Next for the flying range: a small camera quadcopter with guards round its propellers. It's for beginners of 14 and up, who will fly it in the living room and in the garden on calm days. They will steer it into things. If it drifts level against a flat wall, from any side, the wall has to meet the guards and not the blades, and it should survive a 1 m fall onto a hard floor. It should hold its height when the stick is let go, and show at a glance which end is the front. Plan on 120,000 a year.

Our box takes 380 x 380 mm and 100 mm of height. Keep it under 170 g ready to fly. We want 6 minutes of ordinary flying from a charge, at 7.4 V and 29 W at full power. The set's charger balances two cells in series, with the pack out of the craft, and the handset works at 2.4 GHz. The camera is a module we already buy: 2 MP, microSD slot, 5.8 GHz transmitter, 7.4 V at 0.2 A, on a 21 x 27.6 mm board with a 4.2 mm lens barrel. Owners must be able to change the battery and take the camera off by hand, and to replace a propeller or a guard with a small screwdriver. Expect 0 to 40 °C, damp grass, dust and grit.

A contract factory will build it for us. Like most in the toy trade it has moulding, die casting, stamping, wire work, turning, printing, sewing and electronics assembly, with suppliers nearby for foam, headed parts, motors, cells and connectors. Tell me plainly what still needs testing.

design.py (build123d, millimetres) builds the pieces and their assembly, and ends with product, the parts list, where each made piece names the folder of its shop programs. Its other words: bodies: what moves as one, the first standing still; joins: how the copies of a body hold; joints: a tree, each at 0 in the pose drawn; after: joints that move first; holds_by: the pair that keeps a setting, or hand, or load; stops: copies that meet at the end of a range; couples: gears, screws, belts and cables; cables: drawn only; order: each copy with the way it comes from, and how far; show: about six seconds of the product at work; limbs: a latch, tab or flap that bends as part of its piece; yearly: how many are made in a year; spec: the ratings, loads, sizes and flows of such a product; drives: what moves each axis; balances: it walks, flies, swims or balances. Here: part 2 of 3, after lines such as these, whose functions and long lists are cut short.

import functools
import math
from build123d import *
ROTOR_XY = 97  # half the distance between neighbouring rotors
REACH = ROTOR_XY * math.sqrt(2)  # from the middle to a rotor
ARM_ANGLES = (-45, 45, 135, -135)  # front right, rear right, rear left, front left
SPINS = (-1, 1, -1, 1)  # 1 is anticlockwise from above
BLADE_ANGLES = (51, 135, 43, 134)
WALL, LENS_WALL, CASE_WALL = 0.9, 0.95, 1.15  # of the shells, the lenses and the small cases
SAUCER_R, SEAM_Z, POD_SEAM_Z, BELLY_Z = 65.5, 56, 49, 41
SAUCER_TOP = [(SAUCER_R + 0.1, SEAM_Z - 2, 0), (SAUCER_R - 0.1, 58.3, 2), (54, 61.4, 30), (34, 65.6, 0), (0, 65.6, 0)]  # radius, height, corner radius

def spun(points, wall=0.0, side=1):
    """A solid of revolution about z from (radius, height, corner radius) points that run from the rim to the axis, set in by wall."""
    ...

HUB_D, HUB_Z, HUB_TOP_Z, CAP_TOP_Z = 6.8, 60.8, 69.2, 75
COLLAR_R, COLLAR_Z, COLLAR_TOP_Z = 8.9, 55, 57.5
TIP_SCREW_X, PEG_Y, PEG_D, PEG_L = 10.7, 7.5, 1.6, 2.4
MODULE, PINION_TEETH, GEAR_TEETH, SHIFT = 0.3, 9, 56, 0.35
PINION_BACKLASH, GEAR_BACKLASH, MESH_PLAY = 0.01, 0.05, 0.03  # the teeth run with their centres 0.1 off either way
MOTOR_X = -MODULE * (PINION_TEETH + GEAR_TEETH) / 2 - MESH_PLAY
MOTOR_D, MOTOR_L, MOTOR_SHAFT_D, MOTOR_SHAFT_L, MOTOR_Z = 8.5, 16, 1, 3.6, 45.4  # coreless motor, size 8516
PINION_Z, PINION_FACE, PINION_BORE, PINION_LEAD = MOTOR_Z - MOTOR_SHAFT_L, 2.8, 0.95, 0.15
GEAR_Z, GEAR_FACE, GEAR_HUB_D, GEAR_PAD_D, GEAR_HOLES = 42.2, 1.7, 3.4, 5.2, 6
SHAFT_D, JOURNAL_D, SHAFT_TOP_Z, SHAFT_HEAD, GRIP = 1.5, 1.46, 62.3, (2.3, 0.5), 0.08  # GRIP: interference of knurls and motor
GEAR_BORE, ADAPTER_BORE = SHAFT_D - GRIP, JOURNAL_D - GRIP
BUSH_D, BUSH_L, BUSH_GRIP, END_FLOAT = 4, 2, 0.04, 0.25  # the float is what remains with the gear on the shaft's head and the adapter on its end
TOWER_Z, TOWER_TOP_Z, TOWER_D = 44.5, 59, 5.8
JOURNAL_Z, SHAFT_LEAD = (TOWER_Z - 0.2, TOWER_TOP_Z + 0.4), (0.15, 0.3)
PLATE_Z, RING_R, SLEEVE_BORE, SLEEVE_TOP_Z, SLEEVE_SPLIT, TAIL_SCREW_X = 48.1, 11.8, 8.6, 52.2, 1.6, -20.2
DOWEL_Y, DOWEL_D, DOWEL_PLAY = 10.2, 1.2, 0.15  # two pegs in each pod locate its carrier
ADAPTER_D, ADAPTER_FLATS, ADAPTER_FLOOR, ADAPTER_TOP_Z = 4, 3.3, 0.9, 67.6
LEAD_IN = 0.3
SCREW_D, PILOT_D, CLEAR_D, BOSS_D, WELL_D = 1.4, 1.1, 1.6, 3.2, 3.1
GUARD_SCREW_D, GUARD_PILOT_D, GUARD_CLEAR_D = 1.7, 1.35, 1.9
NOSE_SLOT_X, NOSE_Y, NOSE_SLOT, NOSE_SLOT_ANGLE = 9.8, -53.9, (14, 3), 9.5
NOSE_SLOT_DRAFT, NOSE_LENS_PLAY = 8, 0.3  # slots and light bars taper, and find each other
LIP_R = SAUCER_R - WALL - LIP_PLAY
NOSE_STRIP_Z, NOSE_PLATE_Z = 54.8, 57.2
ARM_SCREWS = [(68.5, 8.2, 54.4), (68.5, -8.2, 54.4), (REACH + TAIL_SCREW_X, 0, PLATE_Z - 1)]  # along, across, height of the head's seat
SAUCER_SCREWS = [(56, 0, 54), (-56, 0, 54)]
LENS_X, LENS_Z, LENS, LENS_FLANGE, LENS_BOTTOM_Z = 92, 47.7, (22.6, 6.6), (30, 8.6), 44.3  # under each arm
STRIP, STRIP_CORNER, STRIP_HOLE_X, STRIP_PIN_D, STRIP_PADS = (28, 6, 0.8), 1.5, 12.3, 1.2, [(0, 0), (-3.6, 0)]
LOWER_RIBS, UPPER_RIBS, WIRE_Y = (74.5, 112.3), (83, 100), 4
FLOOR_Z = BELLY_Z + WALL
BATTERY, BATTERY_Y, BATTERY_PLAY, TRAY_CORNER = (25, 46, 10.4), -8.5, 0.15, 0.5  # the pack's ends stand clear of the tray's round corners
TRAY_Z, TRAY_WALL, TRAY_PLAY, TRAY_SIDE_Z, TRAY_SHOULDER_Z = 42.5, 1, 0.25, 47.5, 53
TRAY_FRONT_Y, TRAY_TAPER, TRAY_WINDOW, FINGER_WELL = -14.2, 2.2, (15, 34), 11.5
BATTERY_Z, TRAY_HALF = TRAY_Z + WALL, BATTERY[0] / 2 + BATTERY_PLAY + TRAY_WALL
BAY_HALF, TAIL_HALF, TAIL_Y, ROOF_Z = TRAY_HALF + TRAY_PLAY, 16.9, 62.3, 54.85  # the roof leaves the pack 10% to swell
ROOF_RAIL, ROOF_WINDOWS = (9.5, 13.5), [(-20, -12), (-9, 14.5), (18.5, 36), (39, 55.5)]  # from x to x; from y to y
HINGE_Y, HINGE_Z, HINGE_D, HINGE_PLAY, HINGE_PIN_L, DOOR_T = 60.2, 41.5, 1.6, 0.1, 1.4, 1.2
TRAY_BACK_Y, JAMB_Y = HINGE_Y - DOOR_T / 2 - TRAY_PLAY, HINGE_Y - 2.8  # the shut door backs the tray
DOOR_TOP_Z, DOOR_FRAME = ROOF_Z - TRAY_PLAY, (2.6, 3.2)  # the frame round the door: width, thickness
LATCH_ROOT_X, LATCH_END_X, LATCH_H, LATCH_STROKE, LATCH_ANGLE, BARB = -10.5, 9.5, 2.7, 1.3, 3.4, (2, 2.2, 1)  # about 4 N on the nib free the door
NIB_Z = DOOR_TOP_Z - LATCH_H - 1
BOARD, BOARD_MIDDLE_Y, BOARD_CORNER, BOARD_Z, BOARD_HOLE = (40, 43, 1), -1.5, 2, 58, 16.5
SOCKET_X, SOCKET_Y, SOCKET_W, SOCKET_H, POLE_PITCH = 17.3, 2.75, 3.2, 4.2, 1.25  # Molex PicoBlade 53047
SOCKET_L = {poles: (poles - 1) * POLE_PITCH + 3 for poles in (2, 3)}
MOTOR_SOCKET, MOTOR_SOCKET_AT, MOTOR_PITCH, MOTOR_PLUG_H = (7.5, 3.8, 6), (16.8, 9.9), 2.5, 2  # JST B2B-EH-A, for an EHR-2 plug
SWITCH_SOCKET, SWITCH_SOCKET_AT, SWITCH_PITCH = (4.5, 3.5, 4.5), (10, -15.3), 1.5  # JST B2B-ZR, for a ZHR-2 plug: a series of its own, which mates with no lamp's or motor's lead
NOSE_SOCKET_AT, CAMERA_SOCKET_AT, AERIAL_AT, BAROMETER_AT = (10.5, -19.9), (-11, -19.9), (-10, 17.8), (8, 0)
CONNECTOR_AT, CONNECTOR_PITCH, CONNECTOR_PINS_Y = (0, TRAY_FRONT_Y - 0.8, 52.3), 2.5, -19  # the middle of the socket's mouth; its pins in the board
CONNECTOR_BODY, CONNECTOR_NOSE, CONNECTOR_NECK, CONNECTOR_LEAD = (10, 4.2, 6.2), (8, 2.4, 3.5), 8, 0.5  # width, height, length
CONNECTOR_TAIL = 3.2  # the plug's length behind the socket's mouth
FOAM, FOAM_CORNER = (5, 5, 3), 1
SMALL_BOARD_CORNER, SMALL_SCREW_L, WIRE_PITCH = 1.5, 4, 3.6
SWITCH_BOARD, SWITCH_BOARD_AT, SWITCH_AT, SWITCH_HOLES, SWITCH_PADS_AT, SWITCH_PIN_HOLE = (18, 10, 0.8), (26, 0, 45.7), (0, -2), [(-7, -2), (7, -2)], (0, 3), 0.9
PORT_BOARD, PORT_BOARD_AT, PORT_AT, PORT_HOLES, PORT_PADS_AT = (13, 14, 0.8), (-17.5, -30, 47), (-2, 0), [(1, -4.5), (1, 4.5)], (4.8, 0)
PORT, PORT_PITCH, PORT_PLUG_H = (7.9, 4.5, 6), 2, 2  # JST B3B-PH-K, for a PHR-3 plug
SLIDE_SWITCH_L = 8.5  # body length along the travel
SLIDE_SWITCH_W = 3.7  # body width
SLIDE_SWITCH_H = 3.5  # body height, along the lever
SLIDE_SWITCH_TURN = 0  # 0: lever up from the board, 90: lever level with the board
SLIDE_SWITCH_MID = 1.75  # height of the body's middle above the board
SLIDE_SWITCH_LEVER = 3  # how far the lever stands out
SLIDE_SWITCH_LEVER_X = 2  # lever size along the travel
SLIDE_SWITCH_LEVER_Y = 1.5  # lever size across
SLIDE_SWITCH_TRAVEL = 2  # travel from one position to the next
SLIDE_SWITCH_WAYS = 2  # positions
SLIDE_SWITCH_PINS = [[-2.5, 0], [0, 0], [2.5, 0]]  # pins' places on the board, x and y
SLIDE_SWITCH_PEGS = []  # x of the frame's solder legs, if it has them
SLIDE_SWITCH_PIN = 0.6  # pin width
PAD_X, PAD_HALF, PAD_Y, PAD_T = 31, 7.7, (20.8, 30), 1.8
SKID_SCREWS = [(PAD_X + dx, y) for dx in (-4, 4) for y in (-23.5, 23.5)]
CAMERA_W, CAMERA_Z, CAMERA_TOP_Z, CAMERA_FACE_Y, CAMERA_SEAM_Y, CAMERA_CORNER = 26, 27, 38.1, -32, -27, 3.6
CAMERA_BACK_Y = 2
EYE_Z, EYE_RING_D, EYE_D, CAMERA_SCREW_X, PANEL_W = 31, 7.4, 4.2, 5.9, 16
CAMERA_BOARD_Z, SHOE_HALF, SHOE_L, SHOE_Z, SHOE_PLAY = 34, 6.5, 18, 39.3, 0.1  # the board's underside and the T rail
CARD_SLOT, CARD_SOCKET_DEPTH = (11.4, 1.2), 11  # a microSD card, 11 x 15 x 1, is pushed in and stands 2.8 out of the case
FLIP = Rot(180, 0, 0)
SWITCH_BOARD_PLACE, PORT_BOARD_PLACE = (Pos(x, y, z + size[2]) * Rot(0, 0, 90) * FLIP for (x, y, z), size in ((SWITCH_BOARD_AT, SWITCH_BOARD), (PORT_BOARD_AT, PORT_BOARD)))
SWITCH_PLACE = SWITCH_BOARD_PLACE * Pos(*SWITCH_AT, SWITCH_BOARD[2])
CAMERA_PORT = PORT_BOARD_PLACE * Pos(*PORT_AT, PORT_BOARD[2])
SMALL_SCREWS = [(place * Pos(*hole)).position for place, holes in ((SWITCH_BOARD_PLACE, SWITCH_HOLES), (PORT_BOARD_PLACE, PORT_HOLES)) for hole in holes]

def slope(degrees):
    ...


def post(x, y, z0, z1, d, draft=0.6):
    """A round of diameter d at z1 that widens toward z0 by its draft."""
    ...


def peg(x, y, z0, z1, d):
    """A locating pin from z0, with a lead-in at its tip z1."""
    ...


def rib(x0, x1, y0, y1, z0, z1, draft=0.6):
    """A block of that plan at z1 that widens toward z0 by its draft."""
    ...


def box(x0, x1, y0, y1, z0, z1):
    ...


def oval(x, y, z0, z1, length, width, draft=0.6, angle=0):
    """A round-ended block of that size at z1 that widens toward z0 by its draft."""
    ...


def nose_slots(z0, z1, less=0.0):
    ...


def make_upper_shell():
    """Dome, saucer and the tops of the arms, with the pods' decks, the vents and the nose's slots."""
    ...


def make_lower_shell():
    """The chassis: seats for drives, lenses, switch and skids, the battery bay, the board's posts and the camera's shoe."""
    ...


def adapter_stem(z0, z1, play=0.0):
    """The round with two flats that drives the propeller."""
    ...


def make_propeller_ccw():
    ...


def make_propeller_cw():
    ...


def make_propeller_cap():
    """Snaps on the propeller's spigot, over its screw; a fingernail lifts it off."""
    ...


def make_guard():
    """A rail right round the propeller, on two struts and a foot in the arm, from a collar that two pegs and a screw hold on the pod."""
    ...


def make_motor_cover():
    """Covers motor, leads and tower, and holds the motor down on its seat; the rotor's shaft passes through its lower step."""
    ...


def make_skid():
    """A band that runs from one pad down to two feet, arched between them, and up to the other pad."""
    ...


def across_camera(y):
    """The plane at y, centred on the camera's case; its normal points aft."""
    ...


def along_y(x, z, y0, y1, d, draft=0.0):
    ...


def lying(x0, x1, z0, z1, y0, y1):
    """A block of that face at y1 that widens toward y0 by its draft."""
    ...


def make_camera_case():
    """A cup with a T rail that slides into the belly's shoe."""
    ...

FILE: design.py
def camera_nose(wall):
    depth, height = CAMERA_SEAM_Y - CAMERA_FACE_Y - 0.4, CAMERA_TOP_Z - CAMERA_Z
    with BuildPart() as nose:
        with BuildSketch(Plane.XY.offset(CAMERA_Z - 1)) as plan:
            with Locations((0, CAMERA_SEAM_Y + 1)):
                Trapezoid(CAMERA_W + 0.4 - 2 * wall, depth + 1 - wall, 87, align=(Align.CENTER, Align.MIN), rotation=180)
            fillet(plan.vertices().group_by(Axis.Y)[0], depth - wall)
        extrude(amount=height + 2)
        with BuildSketch(across_camera(CAMERA_SEAM_Y)):
            RectangleRounded(CAMERA_W - 2 * wall, height - 2 * wall, CAMERA_CORNER - wall)
        extrude(amount=-depth - 1, taper=2, mode=Mode.INTERSECT)
    return nose.part


def make_camera_front():
    """Closes the case, with the lens's ring between two screws."""
    face = CAMERA_FACE_Y
    with BuildPart() as front:
        add(camera_nose(0))
        add(box(-PANEL_W / 2, PANEL_W / 2, face, face + 0.9, CAMERA_Z + 0.3, CAMERA_TOP_Z - 0.3))
        add(camera_nose(CASE_WALL), mode=Mode.SUBTRACT)
        add(along_y(0, EYE_Z, face + 0.5, face - 2, EYE_RING_D, 5))
        fillet(front.edges().group_by(Axis.Y)[0], 0.6)
        add([along_y(s * CAMERA_SCREW_X, EYE_Z, face + 0.8, face + 2.2, WELL_D + 1.7) for s in (-1, 1)] + [along_y(s * CAMERA_SCREW_X, EYE_Z, face + 2, CAMERA_SEAM_Y, BOSS_D + 0.2) for s in (-1, 1)])
        for s in (-1, 1):
            add([along_y(s * CAMERA_SCREW_X, EYE_Z, face - 1, face + 1.1, 2.9), along_y(s * CAMERA_SCREW_X, EYE_Z, face, CAMERA_SEAM_Y, CLEAR_D)], mode=Mode.SUBTRACT)
        add([along_y(0, EYE_Z, face + 2, face - 3, EYE_D + 0.2, 0.6), box(-3.8, 3.8, face - 1, face + 2, CAMERA_TOP_Z - 2.5, CAMERA_TOP_Z - 1.5)], mode=Mode.SUBTRACT)
    return front.part


def toothed(teeth, shift, backlash, phase):
    """An involute outline of 20 degrees, with the middle of a tooth at the angle phase."""
    pitch, pressure = MODULE * teeth / 2, math.radians(20)
    base, root, top = pitch * math.cos(pressure), pitch + MODULE * (shift - 1.25), pitch + MODULE * (shift + 1)
    involute = lambda a: math.tan(a) - a
    thick = MODULE * (math.pi / 2 + 2 * shift * math.tan(pressure)) - backlash
    half = lambda r: thick / (2 * pitch) + involute(pressure) - involute(math.acos(min(base / r, 1)))
    at = lambda r, a: Vector(r * math.cos(a), r * math.sin(a))
    start, step, edges = max(base, root), 2 * math.pi / teeth, []
    for middle in (math.radians(phase) + k * step for k in range(teeth)):
        for s in (-1, 1):
            edges.append(Edge.make_three_point_arc(*(at(r, middle + s * half(r)) for r in (start, (start + top) / 2, top))))
            if root < base:
                edges.append(Edge.make_line(at(root, middle + s * half(root)), at(base, middle + s * half(base))))
        edges += [Edge.make_line(at(top, middle - half(top)), at(top, middle + half(top))), Edge.make_line(at(root, middle + half(root)), at(root, middle + step - half(root)))]
    return Face(Wire(edges))


def make_main_gear():
    """Rim, hub and a middle web with lightening holes; pressed on the shaft's lower knurl."""
    rim, web, top = MODULE * (GEAR_TEETH / 2 - SHIFT - 1.25) - 0.9, 0.9, TOWER_Z - END_FLOAT / 2
    with BuildPart() as gear:
        with BuildSketch(Plane.XY.offset(GEAR_Z)):
            add(toothed(GEAR_TEETH, -SHIFT, GEAR_BACKLASH, 180 / GEAR_TEETH))
            Circle(rim, mode=Mode.SUBTRACT)
        extrude(amount=GEAR_FACE)
        with BuildSketch(Plane.XY.offset(GEAR_Z + (GEAR_FACE - web) / 2)):
            Circle(rim + 0.1)
            with PolarLocations((rim + GEAR_HUB_D / 2) / 2, GEAR_HOLES):
                Circle(1.5, mode=Mode.SUBTRACT)
        extrude(amount=web)
        add([post(0, 0, GEAR_Z, top, GEAR_HUB_D, 0), post(0, 0, GEAR_Z, GEAR_Z + GEAR_FACE / 2, GEAR_PAD_D, 0)])  # the pad takes the gate, away from the thrust face
        add([post(0, 0, GEAR_Z, top, GEAR_BORE, 0), post(0, 0, GEAR_Z, GEAR_Z + 0.2, GEAR_BORE, 45)], mode=Mode.SUBTRACT)
    return gear.part


def make_pinion():
    """Pressed on flush with the end of the motor's shaft. The gear runs at the middle of its teeth."""
    top = PINION_Z + PINION_FACE
    with BuildPart() as pinion:
        with BuildSketch(Plane.XY.offset(PINION_Z)):
            add(toothed(PINION_TEETH, SHIFT, PINION_BACKLASH, 0))
        extrude(amount=PINION_FACE)
        add([post(0, 0, PINION_Z, top, PINION_BORE, 0), post(0, 0, top, top - PINION_LEAD, PINION_BORE, 45)], mode=Mode.SUBTRACT)
    return pinion.part


def make_rotor_shaft():
    """Knurled at both ends, for the gear and the adapter, and hardened. All above the gear is ground, so that the upper knurl passes the bushes, and so is the end."""
    head, knurl, journal, low = SHAFT_HEAD[0] / 2, SHAFT_D / 2, JOURNAL_D / 2, JOURNAL_Z[0]
    with BuildPart() as shaft:
        with BuildSketch(Plane.XZ):
            Polygon((0, GEAR_Z - SHAFT_HEAD[1]), (head, GEAR_Z - SHAFT_HEAD[1]), (head, GEAR_Z), (knurl, GEAR_Z), (knurl, low), (journal, low),
                    (journal, SHAFT_TOP_Z - SHAFT_LEAD[1]), (journal - SHAFT_LEAD[0], SHAFT_TOP_Z), (0, SHAFT_TOP_Z), align=None)
        revolve(axis=Axis.Z)
    return shaft.part


def make_bush():
    with BuildPart() as bush:
        Cylinder(BUSH_D / 2, BUSH_L, align=(Align.CENTER, Align.CENTER, Align.MIN))
        chamfer(bush.edges().filter_by(GeomType.CIRCLE), 0.2)
        Hole(SHAFT_D / 2)
    return bush.part


def make_propeller_adapter():
    """Pressed on the upper knurl until its floor meets the shaft's end. Its flange limits the end float, its flats drive the propeller."""
    foot = TOWER_TOP_Z + END_FLOAT / 2
    with BuildPart() as adapter:
        add([post(0, 0, foot, HUB_Z, ADAPTER_D + 0.6, 0), adapter_stem(HUB_Z, ADAPTER_TOP_Z - 0.05)])
        chamfer(adapter.edges().group_by(Axis.Z)[-1], LEAD_IN)
        add([post(0, 0, foot, SHAFT_TOP_Z, ADAPTER_BORE, 0), post(0, 0, foot, foot + 0.2, ADAPTER_BORE, 45), post(0, 0, SHAFT_TOP_Z + ADAPTER_FLOOR, ADAPTER_TOP_Z, PILOT_D, 0)], mode=Mode.SUBTRACT)
    return adapter.part


def make_motor_carrier():
    """A ring that lies in the pod, with the bushes' tower, the motor's sleeve and a tail into the arm."""
    # Filled PP takes up no water and grows little when warm: with the motor at 70 C the ridges keep 0.06 of their grip, and the shaft 0.23 of its float.
    top, sleeve = POD_SEAM_Z, SLEEVE_BORE + 1.9
    with BuildPart() as carrier:
        with BuildSketch(Plane.XY.offset(PLATE_Z)):
            Circle(RING_R)
            Circle(RING_R - 1.5, mode=Mode.SUBTRACT)
            Rectangle(2.8, 2 * RING_R - 1)
            Rectangle(2 * RING_R - 1, 3.8)
            with Locations((0, DOWEL_Y), (0, -DOWEL_Y)):
                Circle(RING_R - DOWEL_Y - 0.05)
                Circle((DOWEL_D + DOWEL_PLAY) / 2, mode=Mode.SUBTRACT)
            with Locations((TAIL_SCREW_X + 4, 0)):
                SlotCenterToCenter(8, 5)
            with Locations((TAIL_SCREW_X, 0)):
                Circle(CLEAR_D / 2, mode=Mode.SUBTRACT)
            with Locations((TIP_SCREW_X + 1, 0)):
                SlotCenterToCenter(2, GUARD_CLEAR_D, mode=Mode.SUBTRACT)
        extrude(amount=top - PLATE_Z)
        add([post(0, s * DOWEL_Y, PLATE_Z, PLATE_Z + LEAD_IN, DOWEL_D + DOWEL_PLAY, 30) for s in (-1, 1)], mode=Mode.SUBTRACT)
        waist = TOWER_D + 2 * (TOWER_TOP_Z - top) * slope(0.6)
        add([post(0, 0, top, TOWER_TOP_Z, TOWER_D), post(0, 0, top, TOWER_Z, waist - 2 * (top - TOWER_Z) * slope(0.6))])
        add([post(MOTOR_X, 0, top, SLEEVE_TOP_Z, sleeve), post(MOTOR_X, 0, top, TOWER_Z, sleeve - 2 * (2 * top - TOWER_Z - SLEEVE_TOP_Z) * slope(0.6))])
        add([rib(MOTOR_X, 0, -0.45, 0.45, top, z) for z in (SLEEVE_TOP_Z, TOWER_Z)])
        for angle in (-90, 0, 90):  # gussets
            with BuildSketch(Plane.XZ.rotated((0, 0, angle))):
                Polygon((2, top), (8, top), (3.6, top + 2.8), (2, top + 2.8), align=None)
            extrude(amount=0.45, both=True)
        add([post(MOTOR_X, 0, SLEEVE_TOP_Z, MOTOR_Z, SLEEVE_BORE), post(MOTOR_X, 0, TOWER_Z, MOTOR_Z, 4.2, 0),
             box(MOTOR_X - 6, MOTOR_X, -SLEEVE_SPLIT / 2, SLEEVE_SPLIT / 2, top + 0.3, SLEEVE_TOP_Z)], mode=Mode.SUBTRACT)
        add(post(MOTOR_X, 0, SLEEVE_TOP_Z, SLEEVE_TOP_Z - 2 * LEAD_IN, SLEEVE_BORE - 0.1, 30), mode=Mode.SUBTRACT)
        with BuildSketch(Plane.XY.offset(MOTOR_Z)):  # four ridges grip the motor
            with Locations((MOTOR_X, 0)):
                with PolarLocations((MOTOR_D - GRIP) / 2 + 0.4, 4, 45):
                    Circle(0.4)
        extrude(amount=SLEEVE_TOP_Z - 0.6 - MOTOR_Z)
        add(post(0, 0, TOWER_Z + BUSH_L, TOWER_TOP_Z - BUSH_L, 3.2), mode=Mode.SUBTRACT)
        for end, way in ((TOWER_Z, 1), (TOWER_TOP_Z, -1)):
            add([post(0, 0, end, end + way * BUSH_L, BUSH_D - BUSH_GRIP, 0), post(0, 0, end, end + way * 0.3, BUSH_D - BUSH_GRIP, 25)], mode=Mode.SUBTRACT)
    return carrier.part


def make_motor_can():
    """The front face lies on z = 0 and looks down."""
    with BuildPart() as can:
        Cylinder(MOTOR_D / 2, MOTOR_L, align=(Align.CENTER, Align.CENTER, Align.MIN))
        fillet(can.edges().filter_by(GeomType.CIRCLE), 0.3)
        add(post(0, 0, 0, -0.5, 3, 0))
        add([post(0, 0, MOTOR_L - 0.4, MOTOR_L, MOTOR_D - 1, 0), post(0, 0, -0.5, MOTOR_L - 2, MOTOR_SHAFT_D + 0.06, 0)], mode=Mode.SUBTRACT)
    return can.part


def make_motor_shaft():
    with BuildPart() as shaft:
        add(post(0, 0, -MOTOR_SHAFT_L, MOTOR_L - 2.1, MOTOR_SHAFT_D, 0))
        chamfer(shaft.edges().group_by(Axis.Z)[0], 0.1)
    return shaft.part


def make_arm_lens():
    """Its flange lies on z = 0; two pins locate the LED strip."""
    depth = LENS_Z - LENS_BOTTOM_Z
    with BuildPart() as lens:
        add(oval(0, 0, 0, -depth, *LENS))
        fillet(lens.edges().group_by(Axis.Z)[0], 1.8)
        add(oval(0, 0, 0, LENS_WALL, *LENS_FLANGE, 0))
        add([peg(s * STRIP_HOLE_X, 0, LENS_WALL, LENS_WALL + STRIP[2] + 0.6, STRIP_PIN_D) for s in (-1, 1)])
        add(oval(0, 0, LENS_WALL, LENS_WALL - depth, LENS[0] - 2 * LENS_WALL, LENS[1] - 2 * LENS_WALL), mode=Mode.SUBTRACT)
        fillet(lens.faces().filter_by(Plane.XY).sort_by(Axis.Z)[1].edges(), 1.8 - LENS_WALL)
    return lens.part


def make_nose_lens():
    """Two light bars that fill the nose's slots, on one plate."""
    top = NOSE_PLATE_Z + LENS_WALL
    with BuildPart() as lens:
        add(nose_slots(top, SEAM_Z + 7, NOSE_LENS_PLAY))
        add(spun(SAUCER_TOP, 0.15), mode=Mode.INTERSECT)
        with BuildSketch(Plane.XY.offset(NOSE_PLATE_Z)):
            with Locations((0, NOSE_Y + 0.2)):
                RectangleRounded(38, 6.4, 1.5)
        extrude(amount=LENS_WALL)
        for s in (-1, 1):
            add(post(s * STRIP_HOLE_X, NOSE_Y, NOSE_PLATE_Z, NOSE_STRIP_Z + STRIP[2], 3.2, 0))
            add(post(s * STRIP_HOLE_X, NOSE_Y, NOSE_STRIP_Z, top, STRIP_PIN_D + 0.1, 0), mode=Mode.SUBTRACT)
    return lens.part


def make_led_strip():
    with BuildPart() as strip:
        with BuildSketch():
            RectangleRounded(*STRIP[:2], STRIP_CORNER)
            with Locations((-STRIP_HOLE_X, 0), (STRIP_HOLE_X, 0)):
                Circle((STRIP_PIN_D + 0.1) / 2, mode=Mode.SUBTRACT)
        extrude(amount=STRIP[2])
    return strip.part


def make_flight_board():
    with BuildPart() as board:
        with BuildSketch():
            with Locations((0, BOARD_MIDDLE_Y)):
                RectangleRounded(*BOARD[:2], BOARD_CORNER)
            with GridLocations(2 * BOARD_HOLE, 2 * BOARD_HOLE, 2, 2):
                Circle(CLEAR_D / 2, mode=Mode.SUBTRACT)
        extrude(amount=BOARD[2])
    return board.part


def small_board(size, screws, pins=()):
    with BuildPart() as board:
        with BuildSketch():
            RectangleRounded(*size[:2], SMALL_BOARD_CORNER)
            for places, d in ((screws, CLEAR_D), (pins, SWITCH_PIN_HOLE)):
                for place in places:
                    with Locations(place):
                        Circle(d / 2, mode=Mode.SUBTRACT)
        extrude(amount=size[2])
    return board.part


def make_switch_board():
    return small_board(SWITCH_BOARD, SWITCH_HOLES, [(SWITCH_AT[0] + x, SWITCH_AT[1] + y) for x, y in SLIDE_SWITCH_PINS])


def make_port_board():
    return small_board(PORT_BOARD, PORT_HOLES)


def make_barometer_foam():
    with BuildPart() as foam:
        with BuildSketch():
            RectangleRounded(*FOAM[:2], FOAM_CORNER)
        extrude(amount=FOAM[2])
    return foam.part


def make_board_mount():
    """Carries the flight board, roofs the battery bay and traps the door's pins; its legs are the door's jambs."""
    inner, outer = ROOF_RAIL
    with BuildPart() as mount:
        with BuildSketch(Plane.XY.offset(ROOF_Z)):
            with Locations((0, -BOARD_HOLE - 2)):
                Rectangle(2 * outer, 2 * SAUCER_R, align=(Align.CENTER, Align.MIN))
            with Locations((0, JAMB_Y - 1.5)):
                RectangleRounded(2 * BAY_HALF + 3, 12, 1, align=(Align.CENTER, Align.MIN))
            with Locations((0, BOARD_HOLE), (0, -BOARD_HOLE)):
                SlotCenterToCenter(2 * BOARD_HOLE, 4)
            Circle(LIP_R - 0.1, mode=Mode.INTERSECT)
            for front, back in ROOF_WINDOWS:
                with Locations((0, (front + back) / 2)):
                    RectangleRounded(2 * inner, back - front, 1.5, mode=Mode.SUBTRACT)
            with Locations((LATCH_END_X - BARB[0] / 2, HINGE_Y + (BARB[1] - DOOR_T) / 2)):
                Rectangle(BARB[0] + 1, BARB[1] + 0.3, mode=Mode.SUBTRACT)  # takes the door's barb
        extrude(amount=SEAM_Z - ROOF_Z)
        for s in (-1, 1):
            add(rib(s * (BAY_HALF + 0.1), s * (BAY_HALF + 1.2), JAMB_Y, HINGE_Y + 0.6, ROOF_Z, FLOOR_Z))
            add(box(s * (BAY_HALF - 1), s * (BAY_HALF + 2), HINGE_Y - HINGE_D / 2 - HINGE_PLAY, HINGE_Y + 2, FLOOR_Z, HINGE_Z + HINGE_D / 2 + HINGE_PLAY), mode=Mode.SUBTRACT)
            add(box(s * (BAY_HALF - 0.9), s * (BAY_HALF + 0.5), JAMB_Y, HINGE_Y - DOOR_T / 2 - 0.05, ROOF_Z, TRAY_SHOULDER_Z + 0.5))  # stops the door
        corners = [(sx * BOARD_HOLE, sy * BOARD_HOLE) for sx in (-1, 1) for sy in (-1, 1)]
        add([post(x, y, SEAM_Z, BOARD_Z, BOSS_D + 0.3) for x, y in corners])
        add([post(x, y, ROOF_Z, BOARD_Z, CLEAR_D, 0) for x, y in corners], mode=Mode.SUBTRACT)
    return mount.part


def make_battery_door():
    """Stands on its hinge pins, and hangs open with its frame against the belly. The frame's top bar is a spring with a barb and a finger nib; the window's sill ends its stroke."""
    half, top, inner, outer = BAY_HALF - 0.2, DOOR_TOP_Z, HINGE_Y - DOOR_T / 2, HINGE_Y + DOOR_T / 2
    face, nib, gap = inner + DOOR_FRAME[1], LATCH_END_X - 4, 1.1
    with BuildPart() as door:
        add([box(-half, half, inner, outer, HINGE_Z, top), box(-half, half, inner, face, 2 * HINGE_Z - BELLY_Z, top)])
        add(box(DOOR_FRAME[0] - half, half - DOOR_FRAME[0], outer, face, HINGE_Z, NIB_Z - LATCH_STROKE - 1.3), mode=Mode.SUBTRACT)
        add([box(LATCH_ROOT_X, LATCH_END_X, inner, face, top - LATCH_H - gap, top - LATCH_H), box(nib - gap, LATCH_END_X + gap, inner, face, NIB_Z - LATCH_STROKE, top - LATCH_H),
             box(LATCH_END_X, LATCH_END_X + gap, inner, face, NIB_Z, top)], mode=Mode.SUBTRACT)
        add([box(nib, LATCH_END_X, inner, face, NIB_Z, top), lying(nib + 0.1, LATCH_END_X - 0.1, NIB_Z + 0.1, NIB_Z + 1.3, face, face + 1.4)])
        with Locations((0, HINGE_Y, HINGE_Z)):
            Cylinder(HINGE_D / 2, 2 * (BAY_HALF + HINGE_PIN_L), rotation=(0, 90, 0))
        with BuildSketch(Plane.YZ.offset(LATCH_END_X)):
            Polygon((inner, top), (inner + BARB[1], top), (inner + BARB[1], top + BARB[2]), (inner + BARB[2] / slope(30), top + BARB[2]), align=None)
        extrude(amount=-BARB[0])
    return door.part


def make_battery_tray():
    """Carries the pack and its plug in and out of the bay. Behind the pack are two open wells: a fingertip reaches them through the belly's notch, and draws the tray out."""
    front, back, top, room = TRAY_FRONT_Y, TRAY_BACK_Y, DOOR_TOP_Z, TRAY_HALF - TRAY_WALL
    head, end = BATTERY_Y - TRAY_CORNER, BATTERY_Y + BATTERY[1] + TRAY_CORNER
    well = end + CASE_WALL + FINGER_WELL
    with BuildPart() as tray:
        with BuildSketch(Plane.XY.offset(BATTERY_Z)) as plan:
            side = [(TRAY_HALF - TRAY_TAPER, front), (TRAY_HALF, head), (TRAY_HALF, back)]
            Polygon(*side, *((-x, y) for x, y in side[::-1]), align=None)
        extrude(amount=top - BATTERY_Z, taper=0.6)
        extrude(plan.sketch, amount=-WALL)
        with BuildSketch(Plane.XY.offset(BATTERY_Z)) as rooms:  # for the plug and the pack
            side = [(room - TRAY_TAPER + 0.2, front + CASE_WALL), (room - 0.65, head - TRAY_WALL)]
            Polygon(*side, *((-x, y) for x, y in side[::-1]), align=None)
            with Locations((0, (head + end) / 2)):
                Rectangle(2 * room, end - head)
            fillet(rooms.vertices(), TRAY_CORNER + 0.1)
        extrude(amount=top - BATTERY_Z, taper=-0.6, mode=Mode.SUBTRACT)
        fillet([edge for floor in tray.faces().filter_by(Plane.XY).group_by(Axis.Z)[1] for edge in floor.edges()], TRAY_CORNER)
        with BuildSketch(Plane.XY.offset(BATTERY_Z)) as wells:
            for y0, y1 in ((end + CASE_WALL, well), (well + CASE_WALL, back - CASE_WALL)):
                with Locations((0, (y0 + y1) / 2)):
                    RectangleRounded(2 * room, y1 - y0, TRAY_CORNER)
        extrude(amount=top - BATTERY_Z, taper=-0.6, mode=Mode.SUBTRACT)
        extrude(wells.sketch, amount=-WALL, mode=Mode.SUBTRACT)
        with BuildSketch(Plane.YZ):  # the sides are low between the nose, the wall behind the pack and the back
            Polygon((front + 1.4, top), (head - TRAY_WALL - 0.2, TRAY_SIDE_Z), (end - 3, TRAY_SIDE_Z), (end - 0.3, TRAY_SHOULDER_Z), (end + 1.5, TRAY_SHOULDER_Z), (end + 4.2, TRAY_SIDE_Z),
                    (back - 4.5, TRAY_SIDE_Z), (back - 1.5, TRAY_SHOULDER_Z), (back - 1.5, top), align=None)
            Polygon((front, TRAY_Z), (front + 1, TRAY_Z), (front, TRAY_Z + 0.5), align=None)
        extrude(amount=BAY_HALF, both=True, mode=Mode.SUBTRACT)
        with BuildSketch(Plane.XY.offset(TRAY_Z)):
            with Locations((0, (head + end) / 2)):
                RectangleRounded(*TRAY_WINDOW, 3)
        extrude(amount=WALL, mode=Mode.SUBTRACT)
        add([box(s * (room - 0.4), s * BAY_HALF, back - 2, back, TRAY_SHOULDER_Z, top) for s in (-1, 1)], mode=Mode.SUBTRACT)  # pass under the door's stops
        add(rib(-CONNECTOR_NECK / 2 - 0.05, CONNECTOR_NECK / 2 + 0.05, front - 1, front + 2, top, CONNECTOR_AT[2] - CONNECTOR_BODY[1] / 2), mode=Mode.SUBTRACT)
    return tray.part


def make_battery():
    with BuildPart() as pack:
        Box(*BATTERY, align=(Align.CENTER, Align.MIN, Align.MIN))
        fillet(pack.edges().filter_by(Axis.Y), 1.2)
    return pack.part


def socket(length, width, height):
    """A keyed socket on z = 0, open upward, its row of poles along x."""
    # its contacts and solder pins are left out
    with BuildPart() as part:
        add(box(-length / 2, length / 2, -width / 2, width / 2, 0, height))
        add([box(0.4 - length / 2, length / 2 - 0.4, 0.4 - width / 2, width / 2 - 0.4, height - 3, height), box(-0.45, 0.45, 0, width, height - 2, height)], mode=Mode.SUBTRACT)
    return part.part


def plug(length, width, flange=1):
    """Its flange lies on z = 0, the socket's mouth."""
    with BuildPart() as part:
        add([box(0.39 - length / 2, length / 2 - 0.39, 0.39 - width / 2, width / 2 - 0.39, -2.9, 0), box(-0.4, 0.4, 0, width / 2, -1.9, 0), box(-length / 2, length / 2, -width / 2, width / 2, 0, flange)])
    return part.part


def make_socket_2():
    return socket(SOCKET_L[2], SOCKET_W, SOCKET_H)


def make_plug_2():
    return plug(SOCKET_L[2], SOCKET_W)


def make_socket_3():
    return socket(SOCKET_L[3], SOCKET_W, SOCKET_H)


def make_plug_3():
    return plug(SOCKET_L[3], SOCKET_W)


def make_switch_socket():
    return socket(*SWITCH_SOCKET)


def make_switch_plug():
    return plug(*SWITCH_SOCKET[:2])


def make_camera_port():
    return socket(*PORT)


def make_camera_plug():
    return plug(*PORT[:2], PORT_PLUG_H)


def make_motor_socket():
    return socket(*MOTOR_SOCKET)


def make_motor_plug():
    return plug(*MOTOR_SOCKET[:2], MOTOR_PLUG_H)


def make_battery_socket():
    """Hangs under the flight board. Its mouth lies on y = 0 and looks aft."""
    # its blades and solder pins are left out
    (width, height, length), (across, high, deep) = CONNECTOR_BODY, CONNECTOR_NOSE
    with BuildPart() as part:
        add(box(-width / 2, width / 2, -length, 0, -height / 2, BOARD_Z - CONNECTOR_AT[2]))
        add(box(-across / 2, across / 2, -deep - 0.2, 0, -high / 2, high / 2), mode=Mode.SUBTRACT)
        chamfer(part.faces().sort_by(Axis.Y)[-1].inner_wires()[0].edges(), CONNECTOR_LEAD)
    return part.part


def make_battery_plug():
    """Its shoulder lies on y = 0, the socket's mouth; its neck drops into the tray's front wall."""
    (width, height, _), (across, high, deep), wall = CONNECTOR_BODY, CONNECTOR_NOSE, TRAY_FRONT_Y - CONNECTOR_AT[1]
    with BuildPart() as part:
        add([box(-width / 2, width / 2, 0, CONNECTOR_TAIL, -height / 2, height / 2), box(-across / 2 - 0.01, across / 2 + 0.01, -deep, 0, -high / 2 - 0.01, high / 2 + 0.01)])
        chamfer(part.edges().group_by(Axis.Y)[0], CONNECTOR_LEAD)
        add([box(s * CONNECTOR_NECK / 2, s * width, wall, wall + CASE_WALL, -height, height) for s in (-1, 1)], mode=Mode.SUBTRACT)
    return part.part


def make_slide_switch_body():
    run = SLIDE_SWITCH_TRAVEL * (SLIDE_SWITCH_WAYS - 1)
    with BuildPart() as body:
        with Locations(Location((0, 0, SLIDE_SWITCH_MID), (SLIDE_SWITCH_TURN, 0, 0))):
            Box(SLIDE_SWITCH_L - 0.4, SLIDE_SWITCH_W - 0.4, SLIDE_SWITCH_H)  # base
            with Locations((0, 0, 0.4)):
                Box(SLIDE_SWITCH_L, SLIDE_SWITCH_W, SLIDE_SWITCH_H - 0.8)  # steel frame folded round it
            with Locations((0, 0, SLIDE_SWITCH_H / 2)):
                Box(SLIDE_SWITCH_LEVER_X + run + 0.2, SLIDE_SWITCH_LEVER_Y + 0.2, 2, mode=Mode.SUBTRACT)
        with Locations(*[(x, y, -1.2) for x, y in SLIDE_SWITCH_PINS]):
            Box(SLIDE_SWITCH_PIN, 0.4, 4)
        for x in SLIDE_SWITCH_PEGS:
            with Locations((x, 0, -1)):
                Box(0.3, 1.1, 4)
    return body.part


def make_slide_switch_lever():
    with BuildPart() as lever:  # drawn at the -x end of its travel
        with Locations(Location((-SLIDE_SWITCH_TRAVEL * (SLIDE_SWITCH_WAYS - 1) / 2, 0, SLIDE_SWITCH_MID), (SLIDE_SWITCH_TURN, 0, 0))):
            with Locations((0, 0, SLIDE_SWITCH_H / 2 - 0.95)):
                Box(SLIDE_SWITCH_LEVER_X, SLIDE_SWITCH_LEVER_Y, SLIDE_SWITCH_LEVER + 0.95, align=(Align.CENTER, Align.CENTER, Align.MIN))
    return lever.part


def make_camera_board():
    """The bought camera's board: processor and push-pull card socket above, video transmitter below."""
    front, back, top = CAMERA_SEAM_Y + 0.2, CAMERA_BACK_Y - CASE_WALL - 0.05, CAMERA_BOARD_Z + 0.8
    with BuildPart() as board:
        add(box(-10.5, 10.5, front, back, CAMERA_BOARD_Z, top))
        add([box(-4.5, 4.5, front + 2, front + 11, top, top + 1), box(-6.5, 6.5, back - CARD_SOCKET_DEPTH - 1, back, top, top + 1.6), box(-3.7, 3.7, front + 6, back - 6, CAMERA_BOARD_Z, EYE_Z - 0.5)])
        add(box(-CARD_SLOT[0] / 2, CARD_SLOT[0] / 2, back - CARD_SOCKET_DEPTH, back, top + 0.2, top + 0.2 + CARD_SLOT[1]), mode=Mode.SUBTRACT)
    return board.part

def make_camera_lens():
    with BuildPart() as lens:
        add([box(-3, 3, CAMERA_FACE_Y + 1.8, CAMERA_SEAM_Y + 3, EYE_Z - 2.8, CAMERA_BOARD_Z), along_y(0, EYE_Z, CAMERA_FACE_Y + 1.8, CAMERA_FACE_Y - 1.6, EYE_D)])
        add(along_y(0, EYE_Z, CAMERA_FACE_Y - 1.6, CAMERA_FACE_Y - 1.1, 1.6, 55), mode=Mode.SUBTRACT)
    return lens.part


def tapping_screw(d, length):
    """A pan head screw for plastics with a cross recess."""
    with BuildPart() as screw:
        with BuildSketch(Plane.XZ):
            Polygon((0, -length), (0.1 * d, -length), (d / 2, 0.8 * d - length), (d / 2, 0), (0.95 * d, 0), (0.95 * d, 0.48 * d), (0.65 * d, 0.8 * d), (0, 0.83 * d), align=None)
        revolve(axis=Axis.Z)
        with Locations((0, 0, 0.8 * d)):
            for angle in (0, 90):
                Box(1.1 * d, 0.25 * d, d, rotation=(0, 0, angle), mode=Mode.SUBTRACT)
    return screw.part


def make_small_screw():
    return tapping_screw(SCREW_D, SMALL_SCREW_L)


def make_short_screw():
    return tapping_screw(SCREW_D, 5)


def make_long_screw():
    return tapping_screw(SCREW_D, 8)


def make_guard_screw():
    return tapping_screw(GUARD_SCREW_D, 12)


# ---- Places
ARMS = [Rot(0, 0, a) for a in ARM_ANGLES]
PODS = [arm * Pos(REACH, 0, 0) for arm in ARMS]
ROTORS = [Pos(pod.position) * Rot(0, 0, a) for pod, a in zip(PODS, BLADE_ANGLES)]
MOTORS = [pod * Pos(MOTOR_X, 0, MOTOR_Z) for pod in PODS]
CORNERS = [(round(pod.position.X / ROTOR_XY), round(pod.position.Y / ROTOR_XY)) for pod in PODS]
STRIPS = [arm * Pos(LENS_X, 0, LENS_Z + LENS_WALL + STRIP[2]) * FLIP for arm in ARMS] + [Pos(0, NOSE_Y, NOSE_STRIP_Z)]
BOARD_TOP_Z = BOARD_Z + BOARD[2]
on_board = lambda x, y, angle=0: Pos(x, y, BOARD_TOP_Z) * Rot(0, 0, angle)
MOTOR_SOCKETS = [on_board(sx * MOTOR_SOCKET_AT[0], sy * MOTOR_SOCKET_AT[1], sx * 90) for sx, sy in CORNERS]
SOCKETS = [on_board(sx * SOCKET_X, sy * SOCKET_Y, sx * 90) for sx, sy in CORNERS] + [on_board(*NOSE_SOCKET_AT)]  # four arm lamps, nose lamp
CAMERA_SOCKET, SWITCH_SOCKET_PLACE = on_board(*CAMERA_SOCKET_AT), on_board(*SWITCH_SOCKET_AT, 180)
SHELL_SCREWS = [arm * Pos(x, y, z) * FLIP for arm in ARMS for x, y, z in ARM_SCREWS] + [Pos(x, y, z) * FLIP for x, y, z in SAUCER_SCREWS]
SKIDS = [Rot(0, 0, a) for a in (0, 180)]

if __name__ == "__main__":
    bush, lens, strip, small_screw, short_screw = make_bush(), make_arm_lens(), make_led_strip(), make_small_screw(), make_short_screw()
    carrier, can, motor_shaft, pinion, gear, shaft = make_motor_carrier(), make_motor_can(), make_motor_shaft(), make_pinion(), make_main_gear(), make_rotor_shaft()
    adapter, cw, ccw, cap, cover, guard = make_propeller_adapter(), make_propeller_cw(), make_propeller_ccw(), make_propeller_cap(), make_motor_cover(), make_guard()
    skid, socket_2, plug_2, long_screw, guard_screw = make_skid(), make_socket_2(), make_plug_2(), make_long_screw(), make_guard_screw()
    motor_socket, motor_plug = make_motor_socket(), make_motor_plug()
    assembly = Compound(children=[
        Location() * make_lower_shell(),  # Lower shell-1
        Location() * make_upper_shell(),  # Upper shell-1
        *[place * short_screw for place in SHELL_SCREWS],  # Shell screw
        *[pod * carrier for pod in PODS],  # Motor carrier
        *[pod * Pos(0, 0, z) * bush for pod in PODS for z in (TOWER_Z, TOWER_TOP_Z - BUSH_L)],  # Bush
        *[place * can for place in MOTORS],  # Motor can
        *[place * motor_shaft for place in MOTORS],  # Motor shaft
        *[pod * Pos(MOTOR_X, 0, 0) * pinion for pod in PODS],  # Pinion
        *[pod * gear for pod in PODS],  # Main gear
        *[pod * shaft for pod in PODS],  # Rotor shaft
        *[place * adapter for place in ROTORS],  # Propeller adapter
        *[place * cw for place in ROTORS[0::2]],  # Propeller CW
        *[place * ccw for place in ROTORS[1::2]],  # Propeller CCW
        *[place * Pos(0, 0, ADAPTER_TOP_Z + 1.2) * short_screw for place in ROTORS],  # Propeller screw
        *[place * cap for place in ROTORS],  # Propeller cap
        *[pod * cover for pod in PODS],  # Motor cover
        *[pod * guard for pod in PODS],  # Guard
        *[pod * Pos(TIP_SCREW_X, 0, COLLAR_Z + 1) * guard_screw for pod in PODS],  # Guard screw
        *[place * skid for place in SKIDS],  # Skid
        *[place * Pos(x, y, BELLY_Z - PAD_T + 0.04) * FLIP * short_screw for place in SKIDS for x, y in SKID_SCREWS],  # Skid screw
        *[arm * Pos(LENS_X, 0, LENS_Z) * lens for arm in (ARMS[0], ARMS[3])],  # Front arm lens
        *[arm * Pos(LENS_X, 0, LENS_Z) * lens for arm in ARMS[1:3]],  # Rear arm lens
        Location() * make_nose_lens(),  # Nose lens-1
        *[place * strip for place in STRIPS],  # LED strip
        Location() * make_board_mount(),  # Board mount-1
        Pos(0, 0, BOARD_Z) * make_flight_board(),  # Flight board-1
        *[Pos(sx * BOARD_HOLE, sy * BOARD_HOLE, BOARD_TOP_Z) * long_screw for sx, sy in CORNERS],  # Board screw
        Pos(*BAROMETER_AT, BOARD_TOP_Z) * make_barometer_foam(),  # Barometer foam-1
        *[place * motor_socket for place in MOTOR_SOCKETS],  # Motor socket
        *[place * Pos(0, 0, MOTOR_SOCKET[2]) * motor_plug for place in MOTOR_SOCKETS],  # Motor plug
        *[place * socket_2 for place in SOCKETS],  # Two-pole socket
        *[place * Pos(0, 0, SOCKET_H) * plug_2 for place in SOCKETS],  # Two-pole plug
        SWITCH_SOCKET_PLACE * make_switch_socket(),  # Switch socket-1
        SWITCH_SOCKET_PLACE * Pos(0, 0, SWITCH_SOCKET[2]) * make_switch_plug(),  # Switch plug-1
        CAMERA_SOCKET * make_socket_3(),  # Three-pole socket-1
        CAMERA_SOCKET * Pos(0, 0, SOCKET_H) * make_plug_3(),  # Three-pole plug-1
        PORT_BOARD_PLACE * make_port_board(),  # Port board-1
        SWITCH_BOARD_PLACE * make_switch_board(),  # Switch board-1
        *[Pos(place) * small_screw for place in SMALL_SCREWS],  # Small board screw
        CAMERA_PORT * make_camera_port(),  # Camera port-1
        CAMERA_PORT * Pos(0, 0, PORT[2]) * make_camera_plug(),  # Camera plug-1
        SWITCH_PLACE * make_slide_switch_body(),  # Switch body-1
        SWITCH_PLACE * make_slide_switch_lever(),  # Switch lever-1
        Location() * make_battery_door(),  # Battery door-1
        Pos(0, BATTERY_Y, BATTERY_Z) * make_battery(),  # Battery-1
        Location() * make_battery_tray(),  # Battery tray-1
        Pos(*CONNECTOR_AT) * make_battery_socket(),  # Battery socket-1
        Pos(*CONNECTOR_AT) * make_battery_plug(),  # Battery plug-1
        Location() * make_camera_case(),  # Camera case-1
        Location() * make_camera_front(),  # Camera front-1
        Location() * make_camera_board(),  # Camera board-1
        Location() * make_camera_lens(),  # Camera lens-1
        *[Pos(s * CAMERA_SCREW_X, CAMERA_FACE_Y + 1.1, EYE_Z) * Rot(90, 0, 0) * long_screw for s in (-1, 1)],  # Camera screw
    ])


def point(place, x=0.0, y=0.0, z=0.0):
    return list((place * Pos(x, y, z)).position)


def wire(d, colour, points):
    """A wire through those points, running smoothly from each to the next."""
    ps = [Vector(*p) for p in points]
    steps = [(b - a).normalized() for a, b in zip(ps, ps[1:])]
    ways = [(a + b).normalized() for a, b in zip(steps[:1] + steps, steps + steps[-1:])]
    return {"d": d, "finish": f"{colour} plastic", "through": [["frame", list(p), list(w)] for p, w in zip(ps, ways)]}


def from_plug(place, pole, pitch=POLE_PITCH, top=SOCKET_H + 1):
    """The first two points of a wire that rises from a plug on the board; pole counts from the middle of its row."""
    return [point(place, pole * pitch, 0, top + z) for z in (0, 1.5)]


def arm_wires(k):
    arm, motor, top, wires = ARMS[k], REACH + MOTOR_X, MOTOR_Z + MOTOR_L, []
    colours = ("red", "blue") if SPINS[k] < 0 else ("white", "black")
    out = -3.5 * CORNERS[k][0] * CORNERS[k][1]  # the sockets lie to this side of the arm's line
    for s, colour, lamp_colour in zip((-1, 1), colours, ("red", "black")):
        along = lambda y: [point(arm, x, s * y, z) for x, z in ((33, 68), (46, 62.5), (60, 56.5), (LOWER_RIBS[0], 52.6))]
        wires.append(wire(0.7, colour, [*from_plug(MOTOR_SOCKETS[k], s / 2, MOTOR_PITCH, MOTOR_SOCKET[2] + MOTOR_PLUG_H), point(arm, 25, s * 2.2 + out, 71), *along(WIRE_Y + 0.4), *(point(arm, x, s * y, z) for x, y, z in (
            (LENS_X, WIRE_Y + 0.4, 51), (LOWER_RIBS[1], WIRE_Y, 50.4), (motor - 8, 4.4, 50.3), (motor - 1, 6.2, 50.3), (motor + 4, 5, 50.6), (motor + 5.4, 3, 53.2), (motor + 4.8, 0.8, 56.8),
            (motor + 4.65, 0.38, top - 2.4), (motor + 4.65, 0.38, top - 0.5), (motor + 4.5, 0.38, top + 0.2), (motor + 3.8, 0.38, top + 0.4), (motor + 2.4, 0.4, top + 0.2), (motor + 1, 0.6, top - 0.1)))]))
        x, y = STRIP_PADS[s > 0]
        wires.append(wire(0.5, lamp_colour, [*from_plug(SOCKETS[k], s / 2), point(arm, 18.5, s * 0.6 + 2.5 * out, 69.5), point(arm, 26, s * 1.6 + 1.8 * out, 69.5), *along(WIRE_Y - 0.5), point(arm, UPPER_RIBS[0], s * 2.8, 52.4), point(STRIPS[k], x - 2, -1.3 * s, -2.4), point(STRIPS[k], x, y, -0.8), point(STRIPS[k], x, y, 0)]))
    return wires


def body_wires():
    wires = []
    for s, colour, (x, y) in zip((-1, 1), ("red", "black"), STRIP_PADS):
        wires.append(wire(0.5, colour, [*from_plug(SOCKETS[4], s / 2), (s / 2 + 8.5, -24, 67.5), (s / 2 - 1, -36, 57), (x + s / 2, NOSE_Y + 6, 51.6),
                                        point(STRIPS[4], x, y + 1.6, -2.4), point(STRIPS[4], x, y, -0.8), point(STRIPS[4], x, y, 0)]))
        x, y, z = point(SWITCH_BOARD_PLACE, s * WIRE_PITCH / 2, SWITCH_PADS_AT[1])
        wires.append(wire(0.5, "yellow", [*from_plug(SWITCH_SOCKET_PLACE, -s / 2, SWITCH_PITCH, SWITCH_SOCKET[2] + 1), (14, s / 2 - 16, 67.5), (22.5, s / 2 - 14, 64), (x - 1, y - 5, 57), (x, y, z + 4), (x, y, z)]))
    x, y, z = CONNECTOR_AT
    for pole, colour in zip((-1, 0, 1), ("black", "blue", "red")):  # the pack's own leads, inside the tray
        wires.append(wire(1.2, colour, [(x + pole * CONNECTOR_PITCH, BATTERY_Y, z), (x + pole * CONNECTOR_PITCH, y + CONNECTOR_TAIL, z)]))
    for pole, colour in zip((-1, 0, 1), ("red", "black", "yellow")):
        x, y, z = point(PORT_BOARD_PLACE, PORT_PADS_AT[0], pole * WIRE_PITCH)
        wires.append(wire(0.5, colour, [*from_plug(CAMERA_SOCKET, pole), (CAMERA_SOCKET_AT[0] - 2 + pole, CAMERA_SOCKET_AT[1] - 3, 67.5), (x + 1, y - 0.3, 62), (x, y, z + 4), (x, y, z)]))
        (x, y, z), height = point(CAMERA_PORT, pole * PORT_PITCH, 0, PORT[2] + PORT_PLUG_H), EYE_Z + 1 + 0.6 * pole
        wires.append(wire(0.5, "white", [(x, y, z), (x, y, z - 1), (x + 0.8, (y + CAMERA_SEAM_Y + 1) / 2, height + 2.5), (-CAMERA_W / 2 - 1.5, CAMERA_SEAM_Y + 1, height),
                                         (1 - CAMERA_W / 2, CAMERA_SEAM_Y + 1, height), (-9.3, CAMERA_SEAM_Y + 3 + pole, height + 0.6), (-9.2, CAMERA_SEAM_Y + 5 + pole, CAMERA_BOARD_Z)]))
    wires.append(wire(0.6, "grey", [(*AERIAL_AT, BOARD_TOP_Z), (*AERIAL_AT, BOARD_TOP_Z + 1), (AERIAL_AT[0] + 1, AERIAL_AT[1] + 3, BOARD_TOP_Z + 3.5), (-4, 46, 58.5)]))  # 2.4 GHz aerial
    wires.append(wire(1.1, "grey", [(0, CAMERA_BACK_Y - CASE_WALL - 6.05, EYE_Z + 1), (0, CAMERA_BACK_Y + 22, EYE_Z + 1)]))  # 5.8 GHz aerial
    return wires


def copies(name, count):
    return [f"{name}-{k + 1}" for k in range(count)]


def put(names, way=None, travel=25, **more):
    return {"put": names if isinstance(names, list) else [names], **({"from": way, "travel": travel} if way else {}), **more}


UP, DOWN, AHEAD, AFT = [0, 0, 1], [0, 0, -1], [0, -1, 0], [0, 1, 0]
FOUR = (1, 2, 3, 4)
OPEN_DOOR = {name: [0, 0, -16] for name in ("Battery door-1", "latch")}
PROPELLERS = ["Propeller CW-1", "Propeller CCW-1", "Propeller CW-2", "Propeller CCW-2"]
ARM_LENSES = copies("Front arm lens", 2) + copies("Rear arm lens", 2)
BOARD_SOCKETS, BOARD_PLUGS = (copies(f"Motor {half}", 4) + copies(f"Two-pole {half}", len(SOCKETS)) + [f"Switch {half}-1", f"Three-pole {half}-1"] for half in ("socket", "plug"))
WHITE = "#f6f4f3 plastic"
MOTOR = "coreless motor 8.5 x 16, shaft 1, 7.4 V, 0.9 A, 40000 rpm under load; two clockwise (red and blue leads) and two anticlockwise (white and black leads)"
SLIDE_SWITCH = "slide switch SPDT, 8.5 x 3.7, 2 mm travel, lever 3"
CAMERA = "2 MP camera module with microSD socket and 5.8 GHz transmitter, 7.4 V 0.2 A"


def made(name, material, finish=WHITE):
    return {name: {"folder": name.lower().replace(" ", "_"), "material": material, "finish": finish}}


def bought(name, what, material, finish, grams):
    return {name: {"bought": what, "material": material, "finish": finish, "grams": grams}}


def drive_steps(n):
    return [{"group": f"spindle {n}", "steps": [put(f"Rotor shaft-{n}"), put(f"Main gear-{n}", UP)]},
            {"group": f"motor {n}", "steps": [put([f"Motor can-{n}", f"Motor shaft-{n}"]), put(f"Pinion-{n}", DOWN, 6)]},
            {"group": f"drive {n}", "steps": [put(f"Motor carrier-{n}"), put(f"Bush-{2 * n - 1}", DOWN, 5), put(f"Bush-{2 * n}", UP, 5), put(f"@spindle {n}", DOWN),
                                               put(f"Propeller adapter-{n}", UP, 8), put(f"@motor {n}", UP)]}]


product = {
    "name": "Toy camera quadcopter with propeller guards",
    "yearly": 120000,
    "pieces": {
        **made("Upper shell", "ABS"), **made("Lower shell", "ABS"), **made("Board mount", "ABS"), **made("Battery door", "ABS"), **made("Battery tray", "ABS"),
        **made("Motor carrier", "PP-GF30"), **made("Motor cover", "ABS"), **made("Pinion", "PA6", "#e9e2c8 plastic"), **made("Main gear", "acetal (POM)", "white plastic"),
        **made("Rotor shaft", "stainless steel 420", "steel"), **made("Propeller adapter", "acetal (POM)"), **made("Propeller CW", "PP"), **made("Propeller CCW", "PP"),
        **made("Propeller cap", "PP"), **made("Guard", "PA6"), **made("Skid", "PP"), **made("Camera case", "ABS"), **made("Camera front", "ABS"),
        **made("Nose lens", "PS", "#8d888c plastic"), **made("LED strip", "FR4", "white plastic"), **made("Flight board", "FR4", "green plastic"), **made("Barometer foam", "foam", "black foam"),
        **made("Switch board", "FR4", "green plastic"), **made("Port board", "FR4", "green plastic"),
        "Front arm lens": {"folder": "arm_lens", "material": "PS", "finish": "#e8552e plastic"},
        "Rear arm lens": {"folder": "arm_lens", "material": "PS", "finish": "#4cc0b0 plastic"},
        **bought("Motor can", MOTOR, "steel, nickel plated", "nickel", 4.1), **bought("Motor shaft", MOTOR, "stainless steel", "steel", 0.15),
        **bought("Bush", "sintered bronze bush 1.5 x 4 x 2, oiled", "sintered bronze", "bronze", 0.14),
        **bought("Battery", "lithium polymer pack 2S 7.4 V 360 mAh 20C, with balance lead, and a protection board that reads its own thermistor", "foil pouch, lithium polymer", "silver foil", 20),
        **bought("Battery socket", "blade battery socket, right angle, 3 poles, 2.5 pitch, 7 A", "PA6", "black plastic", 0.45),
        **bought("Battery plug", "blade battery plug, 3 poles, 2.5 pitch, 7 A", "PA6", "black plastic", 0.3),
        **bought("Motor socket", "board socket, 2 poles, 2.5 pitch, 3 A", "PA6", "#efe6cf plastic", 0.15), **bought("Motor plug", "crimp plug, 2 poles, 2.5 pitch, 3 A", "PA6", "white plastic", 0.1),
        **bought("Two-pole socket", "board socket, 2 poles, 1.25 pitch, 1 A", "PA6", "#efe6cf plastic", 0.05), **bought("Two-pole plug", "crimp plug, 2 poles, 1.25 pitch, 1 A", "PA6", "white plastic", 0.04),
        **bought("Switch socket", "board socket, 2 poles, 1.5 pitch, 1 A", "PA6", "#efe6cf plastic", 0.07), **bought("Switch plug", "crimp plug, 2 poles, 1.5 pitch, 1 A", "PA6", "white plastic", 0.05),
        **bought("Three-pole socket", "board socket, 3 poles, 1.25 pitch, 1 A", "PA6", "#efe6cf plastic", 0.07), **bought("Three-pole plug", "crimp plug, 3 poles, 1.25 pitch, 1 A", "PA6", "white plastic", 0.05),
        **bought("Camera port", "board socket, 3 poles, 2.0 pitch, 2 A", "PA6", "black plastic", 0.2), **bought("Camera plug", "crimp plug, 3 poles, 2.0 pitch, 2 A", "PA6", "black plastic", 0.12),
        **bought("Switch body", SLIDE_SWITCH, "zinc steel", "zinc steel", 0.24), **bought("Switch lever", SLIDE_SWITCH, "pom", "black plastic", 0.04),
        **bought("Camera board", CAMERA, "FR4", "green plastic", 3), **bought("Camera lens", CAMERA, "PC", "black plastic", 0.5),
        **{name: {"bought": f"TAPPING {SCREW_D}x5"} for name in ("Shell screw", "Propeller screw", "Skid screw")},
        **{name: {"bought": f"TAPPING {SCREW_D}x8"} for name in ("Board screw", "Camera screw")},
        "Small board screw": {"bought": f"TAPPING {SCREW_D}x{SMALL_SCREW_L}"},
        "Guard screw": {"bought": f"TAPPING {GUARD_SCREW_D}x12"},
    },
    "bodies": {
        "frame": ["Lower shell-1"],
        **{f"rotor {n}": [f"Rotor shaft-{n}", f"Main gear-{n}", f"Propeller adapter-{n}", PROPELLERS[n - 1], f"Propeller screw-{n}", f"Propeller cap-{n}"] for n in FOUR},
        **{f"motor {n}": [f"Motor shaft-{n}", f"Pinion-{n}"] for n in FOUR},
        "door": ["Battery door-1"],
        "switch": ["Switch lever-1"],
    },
    "joins": [
        *[[a, b, "press"] for n in FOUR for a, b in (
            (f"Bush-{2 * n - 1}", f"Motor carrier-{n}"), (f"Bush-{2 * n}", f"Motor carrier-{n}"), (f"Motor can-{n}", f"Motor carrier-{n}"), (f"Pinion-{n}", f"Motor shaft-{n}"),
            (f"Main gear-{n}", f"Rotor shaft-{n}"), (f"Propeller adapter-{n}", f"Rotor shaft-{n}"))],
        *[[f"Propeller cap-{n}", PROPELLERS[n - 1], "snap"] for n in FOUR],
        *[[name, "Flight board-1", "solder"] for name in BOARD_SOCKETS + ["Battery socket-1"]],
        *[[a, b, "press"] for a, b in zip(BOARD_PLUGS, BOARD_SOCKETS)],
        ["Camera plug-1", "Camera port-1", "press"], ["Battery plug-1", "Battery socket-1", "press"],
        ["Camera port-1", "Port board-1", "solder"], ["Switch body-1", "Switch board-1", "solder"], ["Barometer foam-1", "Flight board-1", "glue"],
        # the pack lies on double-sided tape, and a dab of glue keeps its plug in the slot
        ["Battery-1", "Battery tray-1", "glue"], ["Battery plug-1", "Battery tray-1", "glue"],
        ["Camera case-1", "Lower shell-1", "snap"],
    ],
    "joints": [
        *[{"name": f"rotor {n}", "type": "hinge", "on": "frame", "moves": f"rotor {n}", "at": point(PODS[n - 1], z=(TOWER_Z + TOWER_TOP_Z) / 2), "axis": UP} for n in FOUR],
        *[{"name": f"motor {n}", "type": "hinge", "on": "frame", "moves": f"motor {n}", "at": point(MOTORS[n - 1], z=MOTOR_L / 2), "axis": UP} for n in FOUR],
        # shut, the latch's barb holds the door; unlatched, it swings freely
        {"name": "door", "type": "hinge", "on": "frame", "moves": "door", "at": [0, HINGE_Y, HINGE_Z], "axis": [-1, 0, 0], "range": [0, 180], "after": {"latch": LATCH_ANGLE},
         "holds_by": "hand"},
        {"name": "switch", "type": "slide", "on": "frame", "moves": "switch", "at": point(SWITCH_PLACE, z=SLIDE_SWITCH_MID), "axis": AFT, "range": [0, SLIDE_SWITCH_TRAVEL]},
    ],
    "limbs": [{"name": "latch", "of": "Battery door-1", "box": [[LATCH_ROOT_X, HINGE_Y - 1, NIB_Z - 0.05], [LATCH_END_X + 0.5, HINGE_Y + 5, DOOR_TOP_Z + 1.5]],
               "at": [LATCH_ROOT_X, HINGE_Y, DOOR_TOP_Z - LATCH_H / 2], "axis": AFT, "range": [0, LATCH_ANGLE]}],
    "stops": [{"joint": "door", "at": 0, "between": ["Battery door-1", "Board mount-1"]}, {"joint": "door", "at": 180, "between": ["Battery door-1", "Lower shell-1"]},
              *[{"joint": "switch", "at": at, "between": ["Switch lever-1", "Switch body-1"]} for at in (0, SLIDE_SWITCH_TRAVEL)]],
    "couples": [{"follows": f"motor {n}", "drive": f"rotor {n}", "ratio": -GEAR_TEETH / PINION_TEETH, "between": [f"Pinion-{n}", f"Main gear-{n}"]} for n in FOUR],
    # A rotor lifts its quarter of the weight at 5,550 rpm and 4.4 mN m, and 1.4 times that at full speed.
    "drives": [{"joint": f"rotor {n}", "by": [f"Motor can-{n}", f"Motor shaft-{n}"], "rated": 0.0044, "peak": 0.006, "speed": 6500 * 6} for n in FOUR],
    "balances": True,
    # Rails. Battery: 7.4 V, 2.7 A in hover, 3.9 A at full power and 4.7 A with all motors at their limit, through the 7 A socket J12 to the board's 5 A fuse F1.
    #   The pack is charged out of the craft, through all three poles of its plug. Switched rail: 7.4 V, the same currents, behind the high-side MOSFET Q6,
    #   which the slide switch (socket J10, the only one of 1.5 pitch; on when slid aft) works; it cuts motors, lamps and camera. Logic: 3.3 V, 0.05 A, from the regulator U5.
    # Motors 1 to 4: 0.9 A each at full power and 2.6 A stalled on a full pack; 5.7 A MOSFETs Q1 to Q4 with flyback diodes, 3 A sockets J1 to J4, two wires along each arm.
    #   Seen from the pinion, motors 1 and 3 are the clockwise kind, red on plus, and motors 2 and 4 the anticlockwise kind, white on plus
    #   The controller reads each motor's current on its shunt, R12 to R15, holds it to 1.1 A, and stops all four when one takes that for 0.3 s with no back EMF (a blocked rotor).
    # Lamps: five strips of 10 mA, MOSFET Q5, sockets J5 to J9. Camera: 0.2 A and a shutter line, socket J11, through the port board in the belly.
    # Sensors: gyroscope and accelerometer U2 and barometer U3 on the board's I2C bus. Radio: U4 on SPI, with a wire aerial.
    "cables": [*(w for k in range(4) for w in arm_wires(k)), *body_wires()],
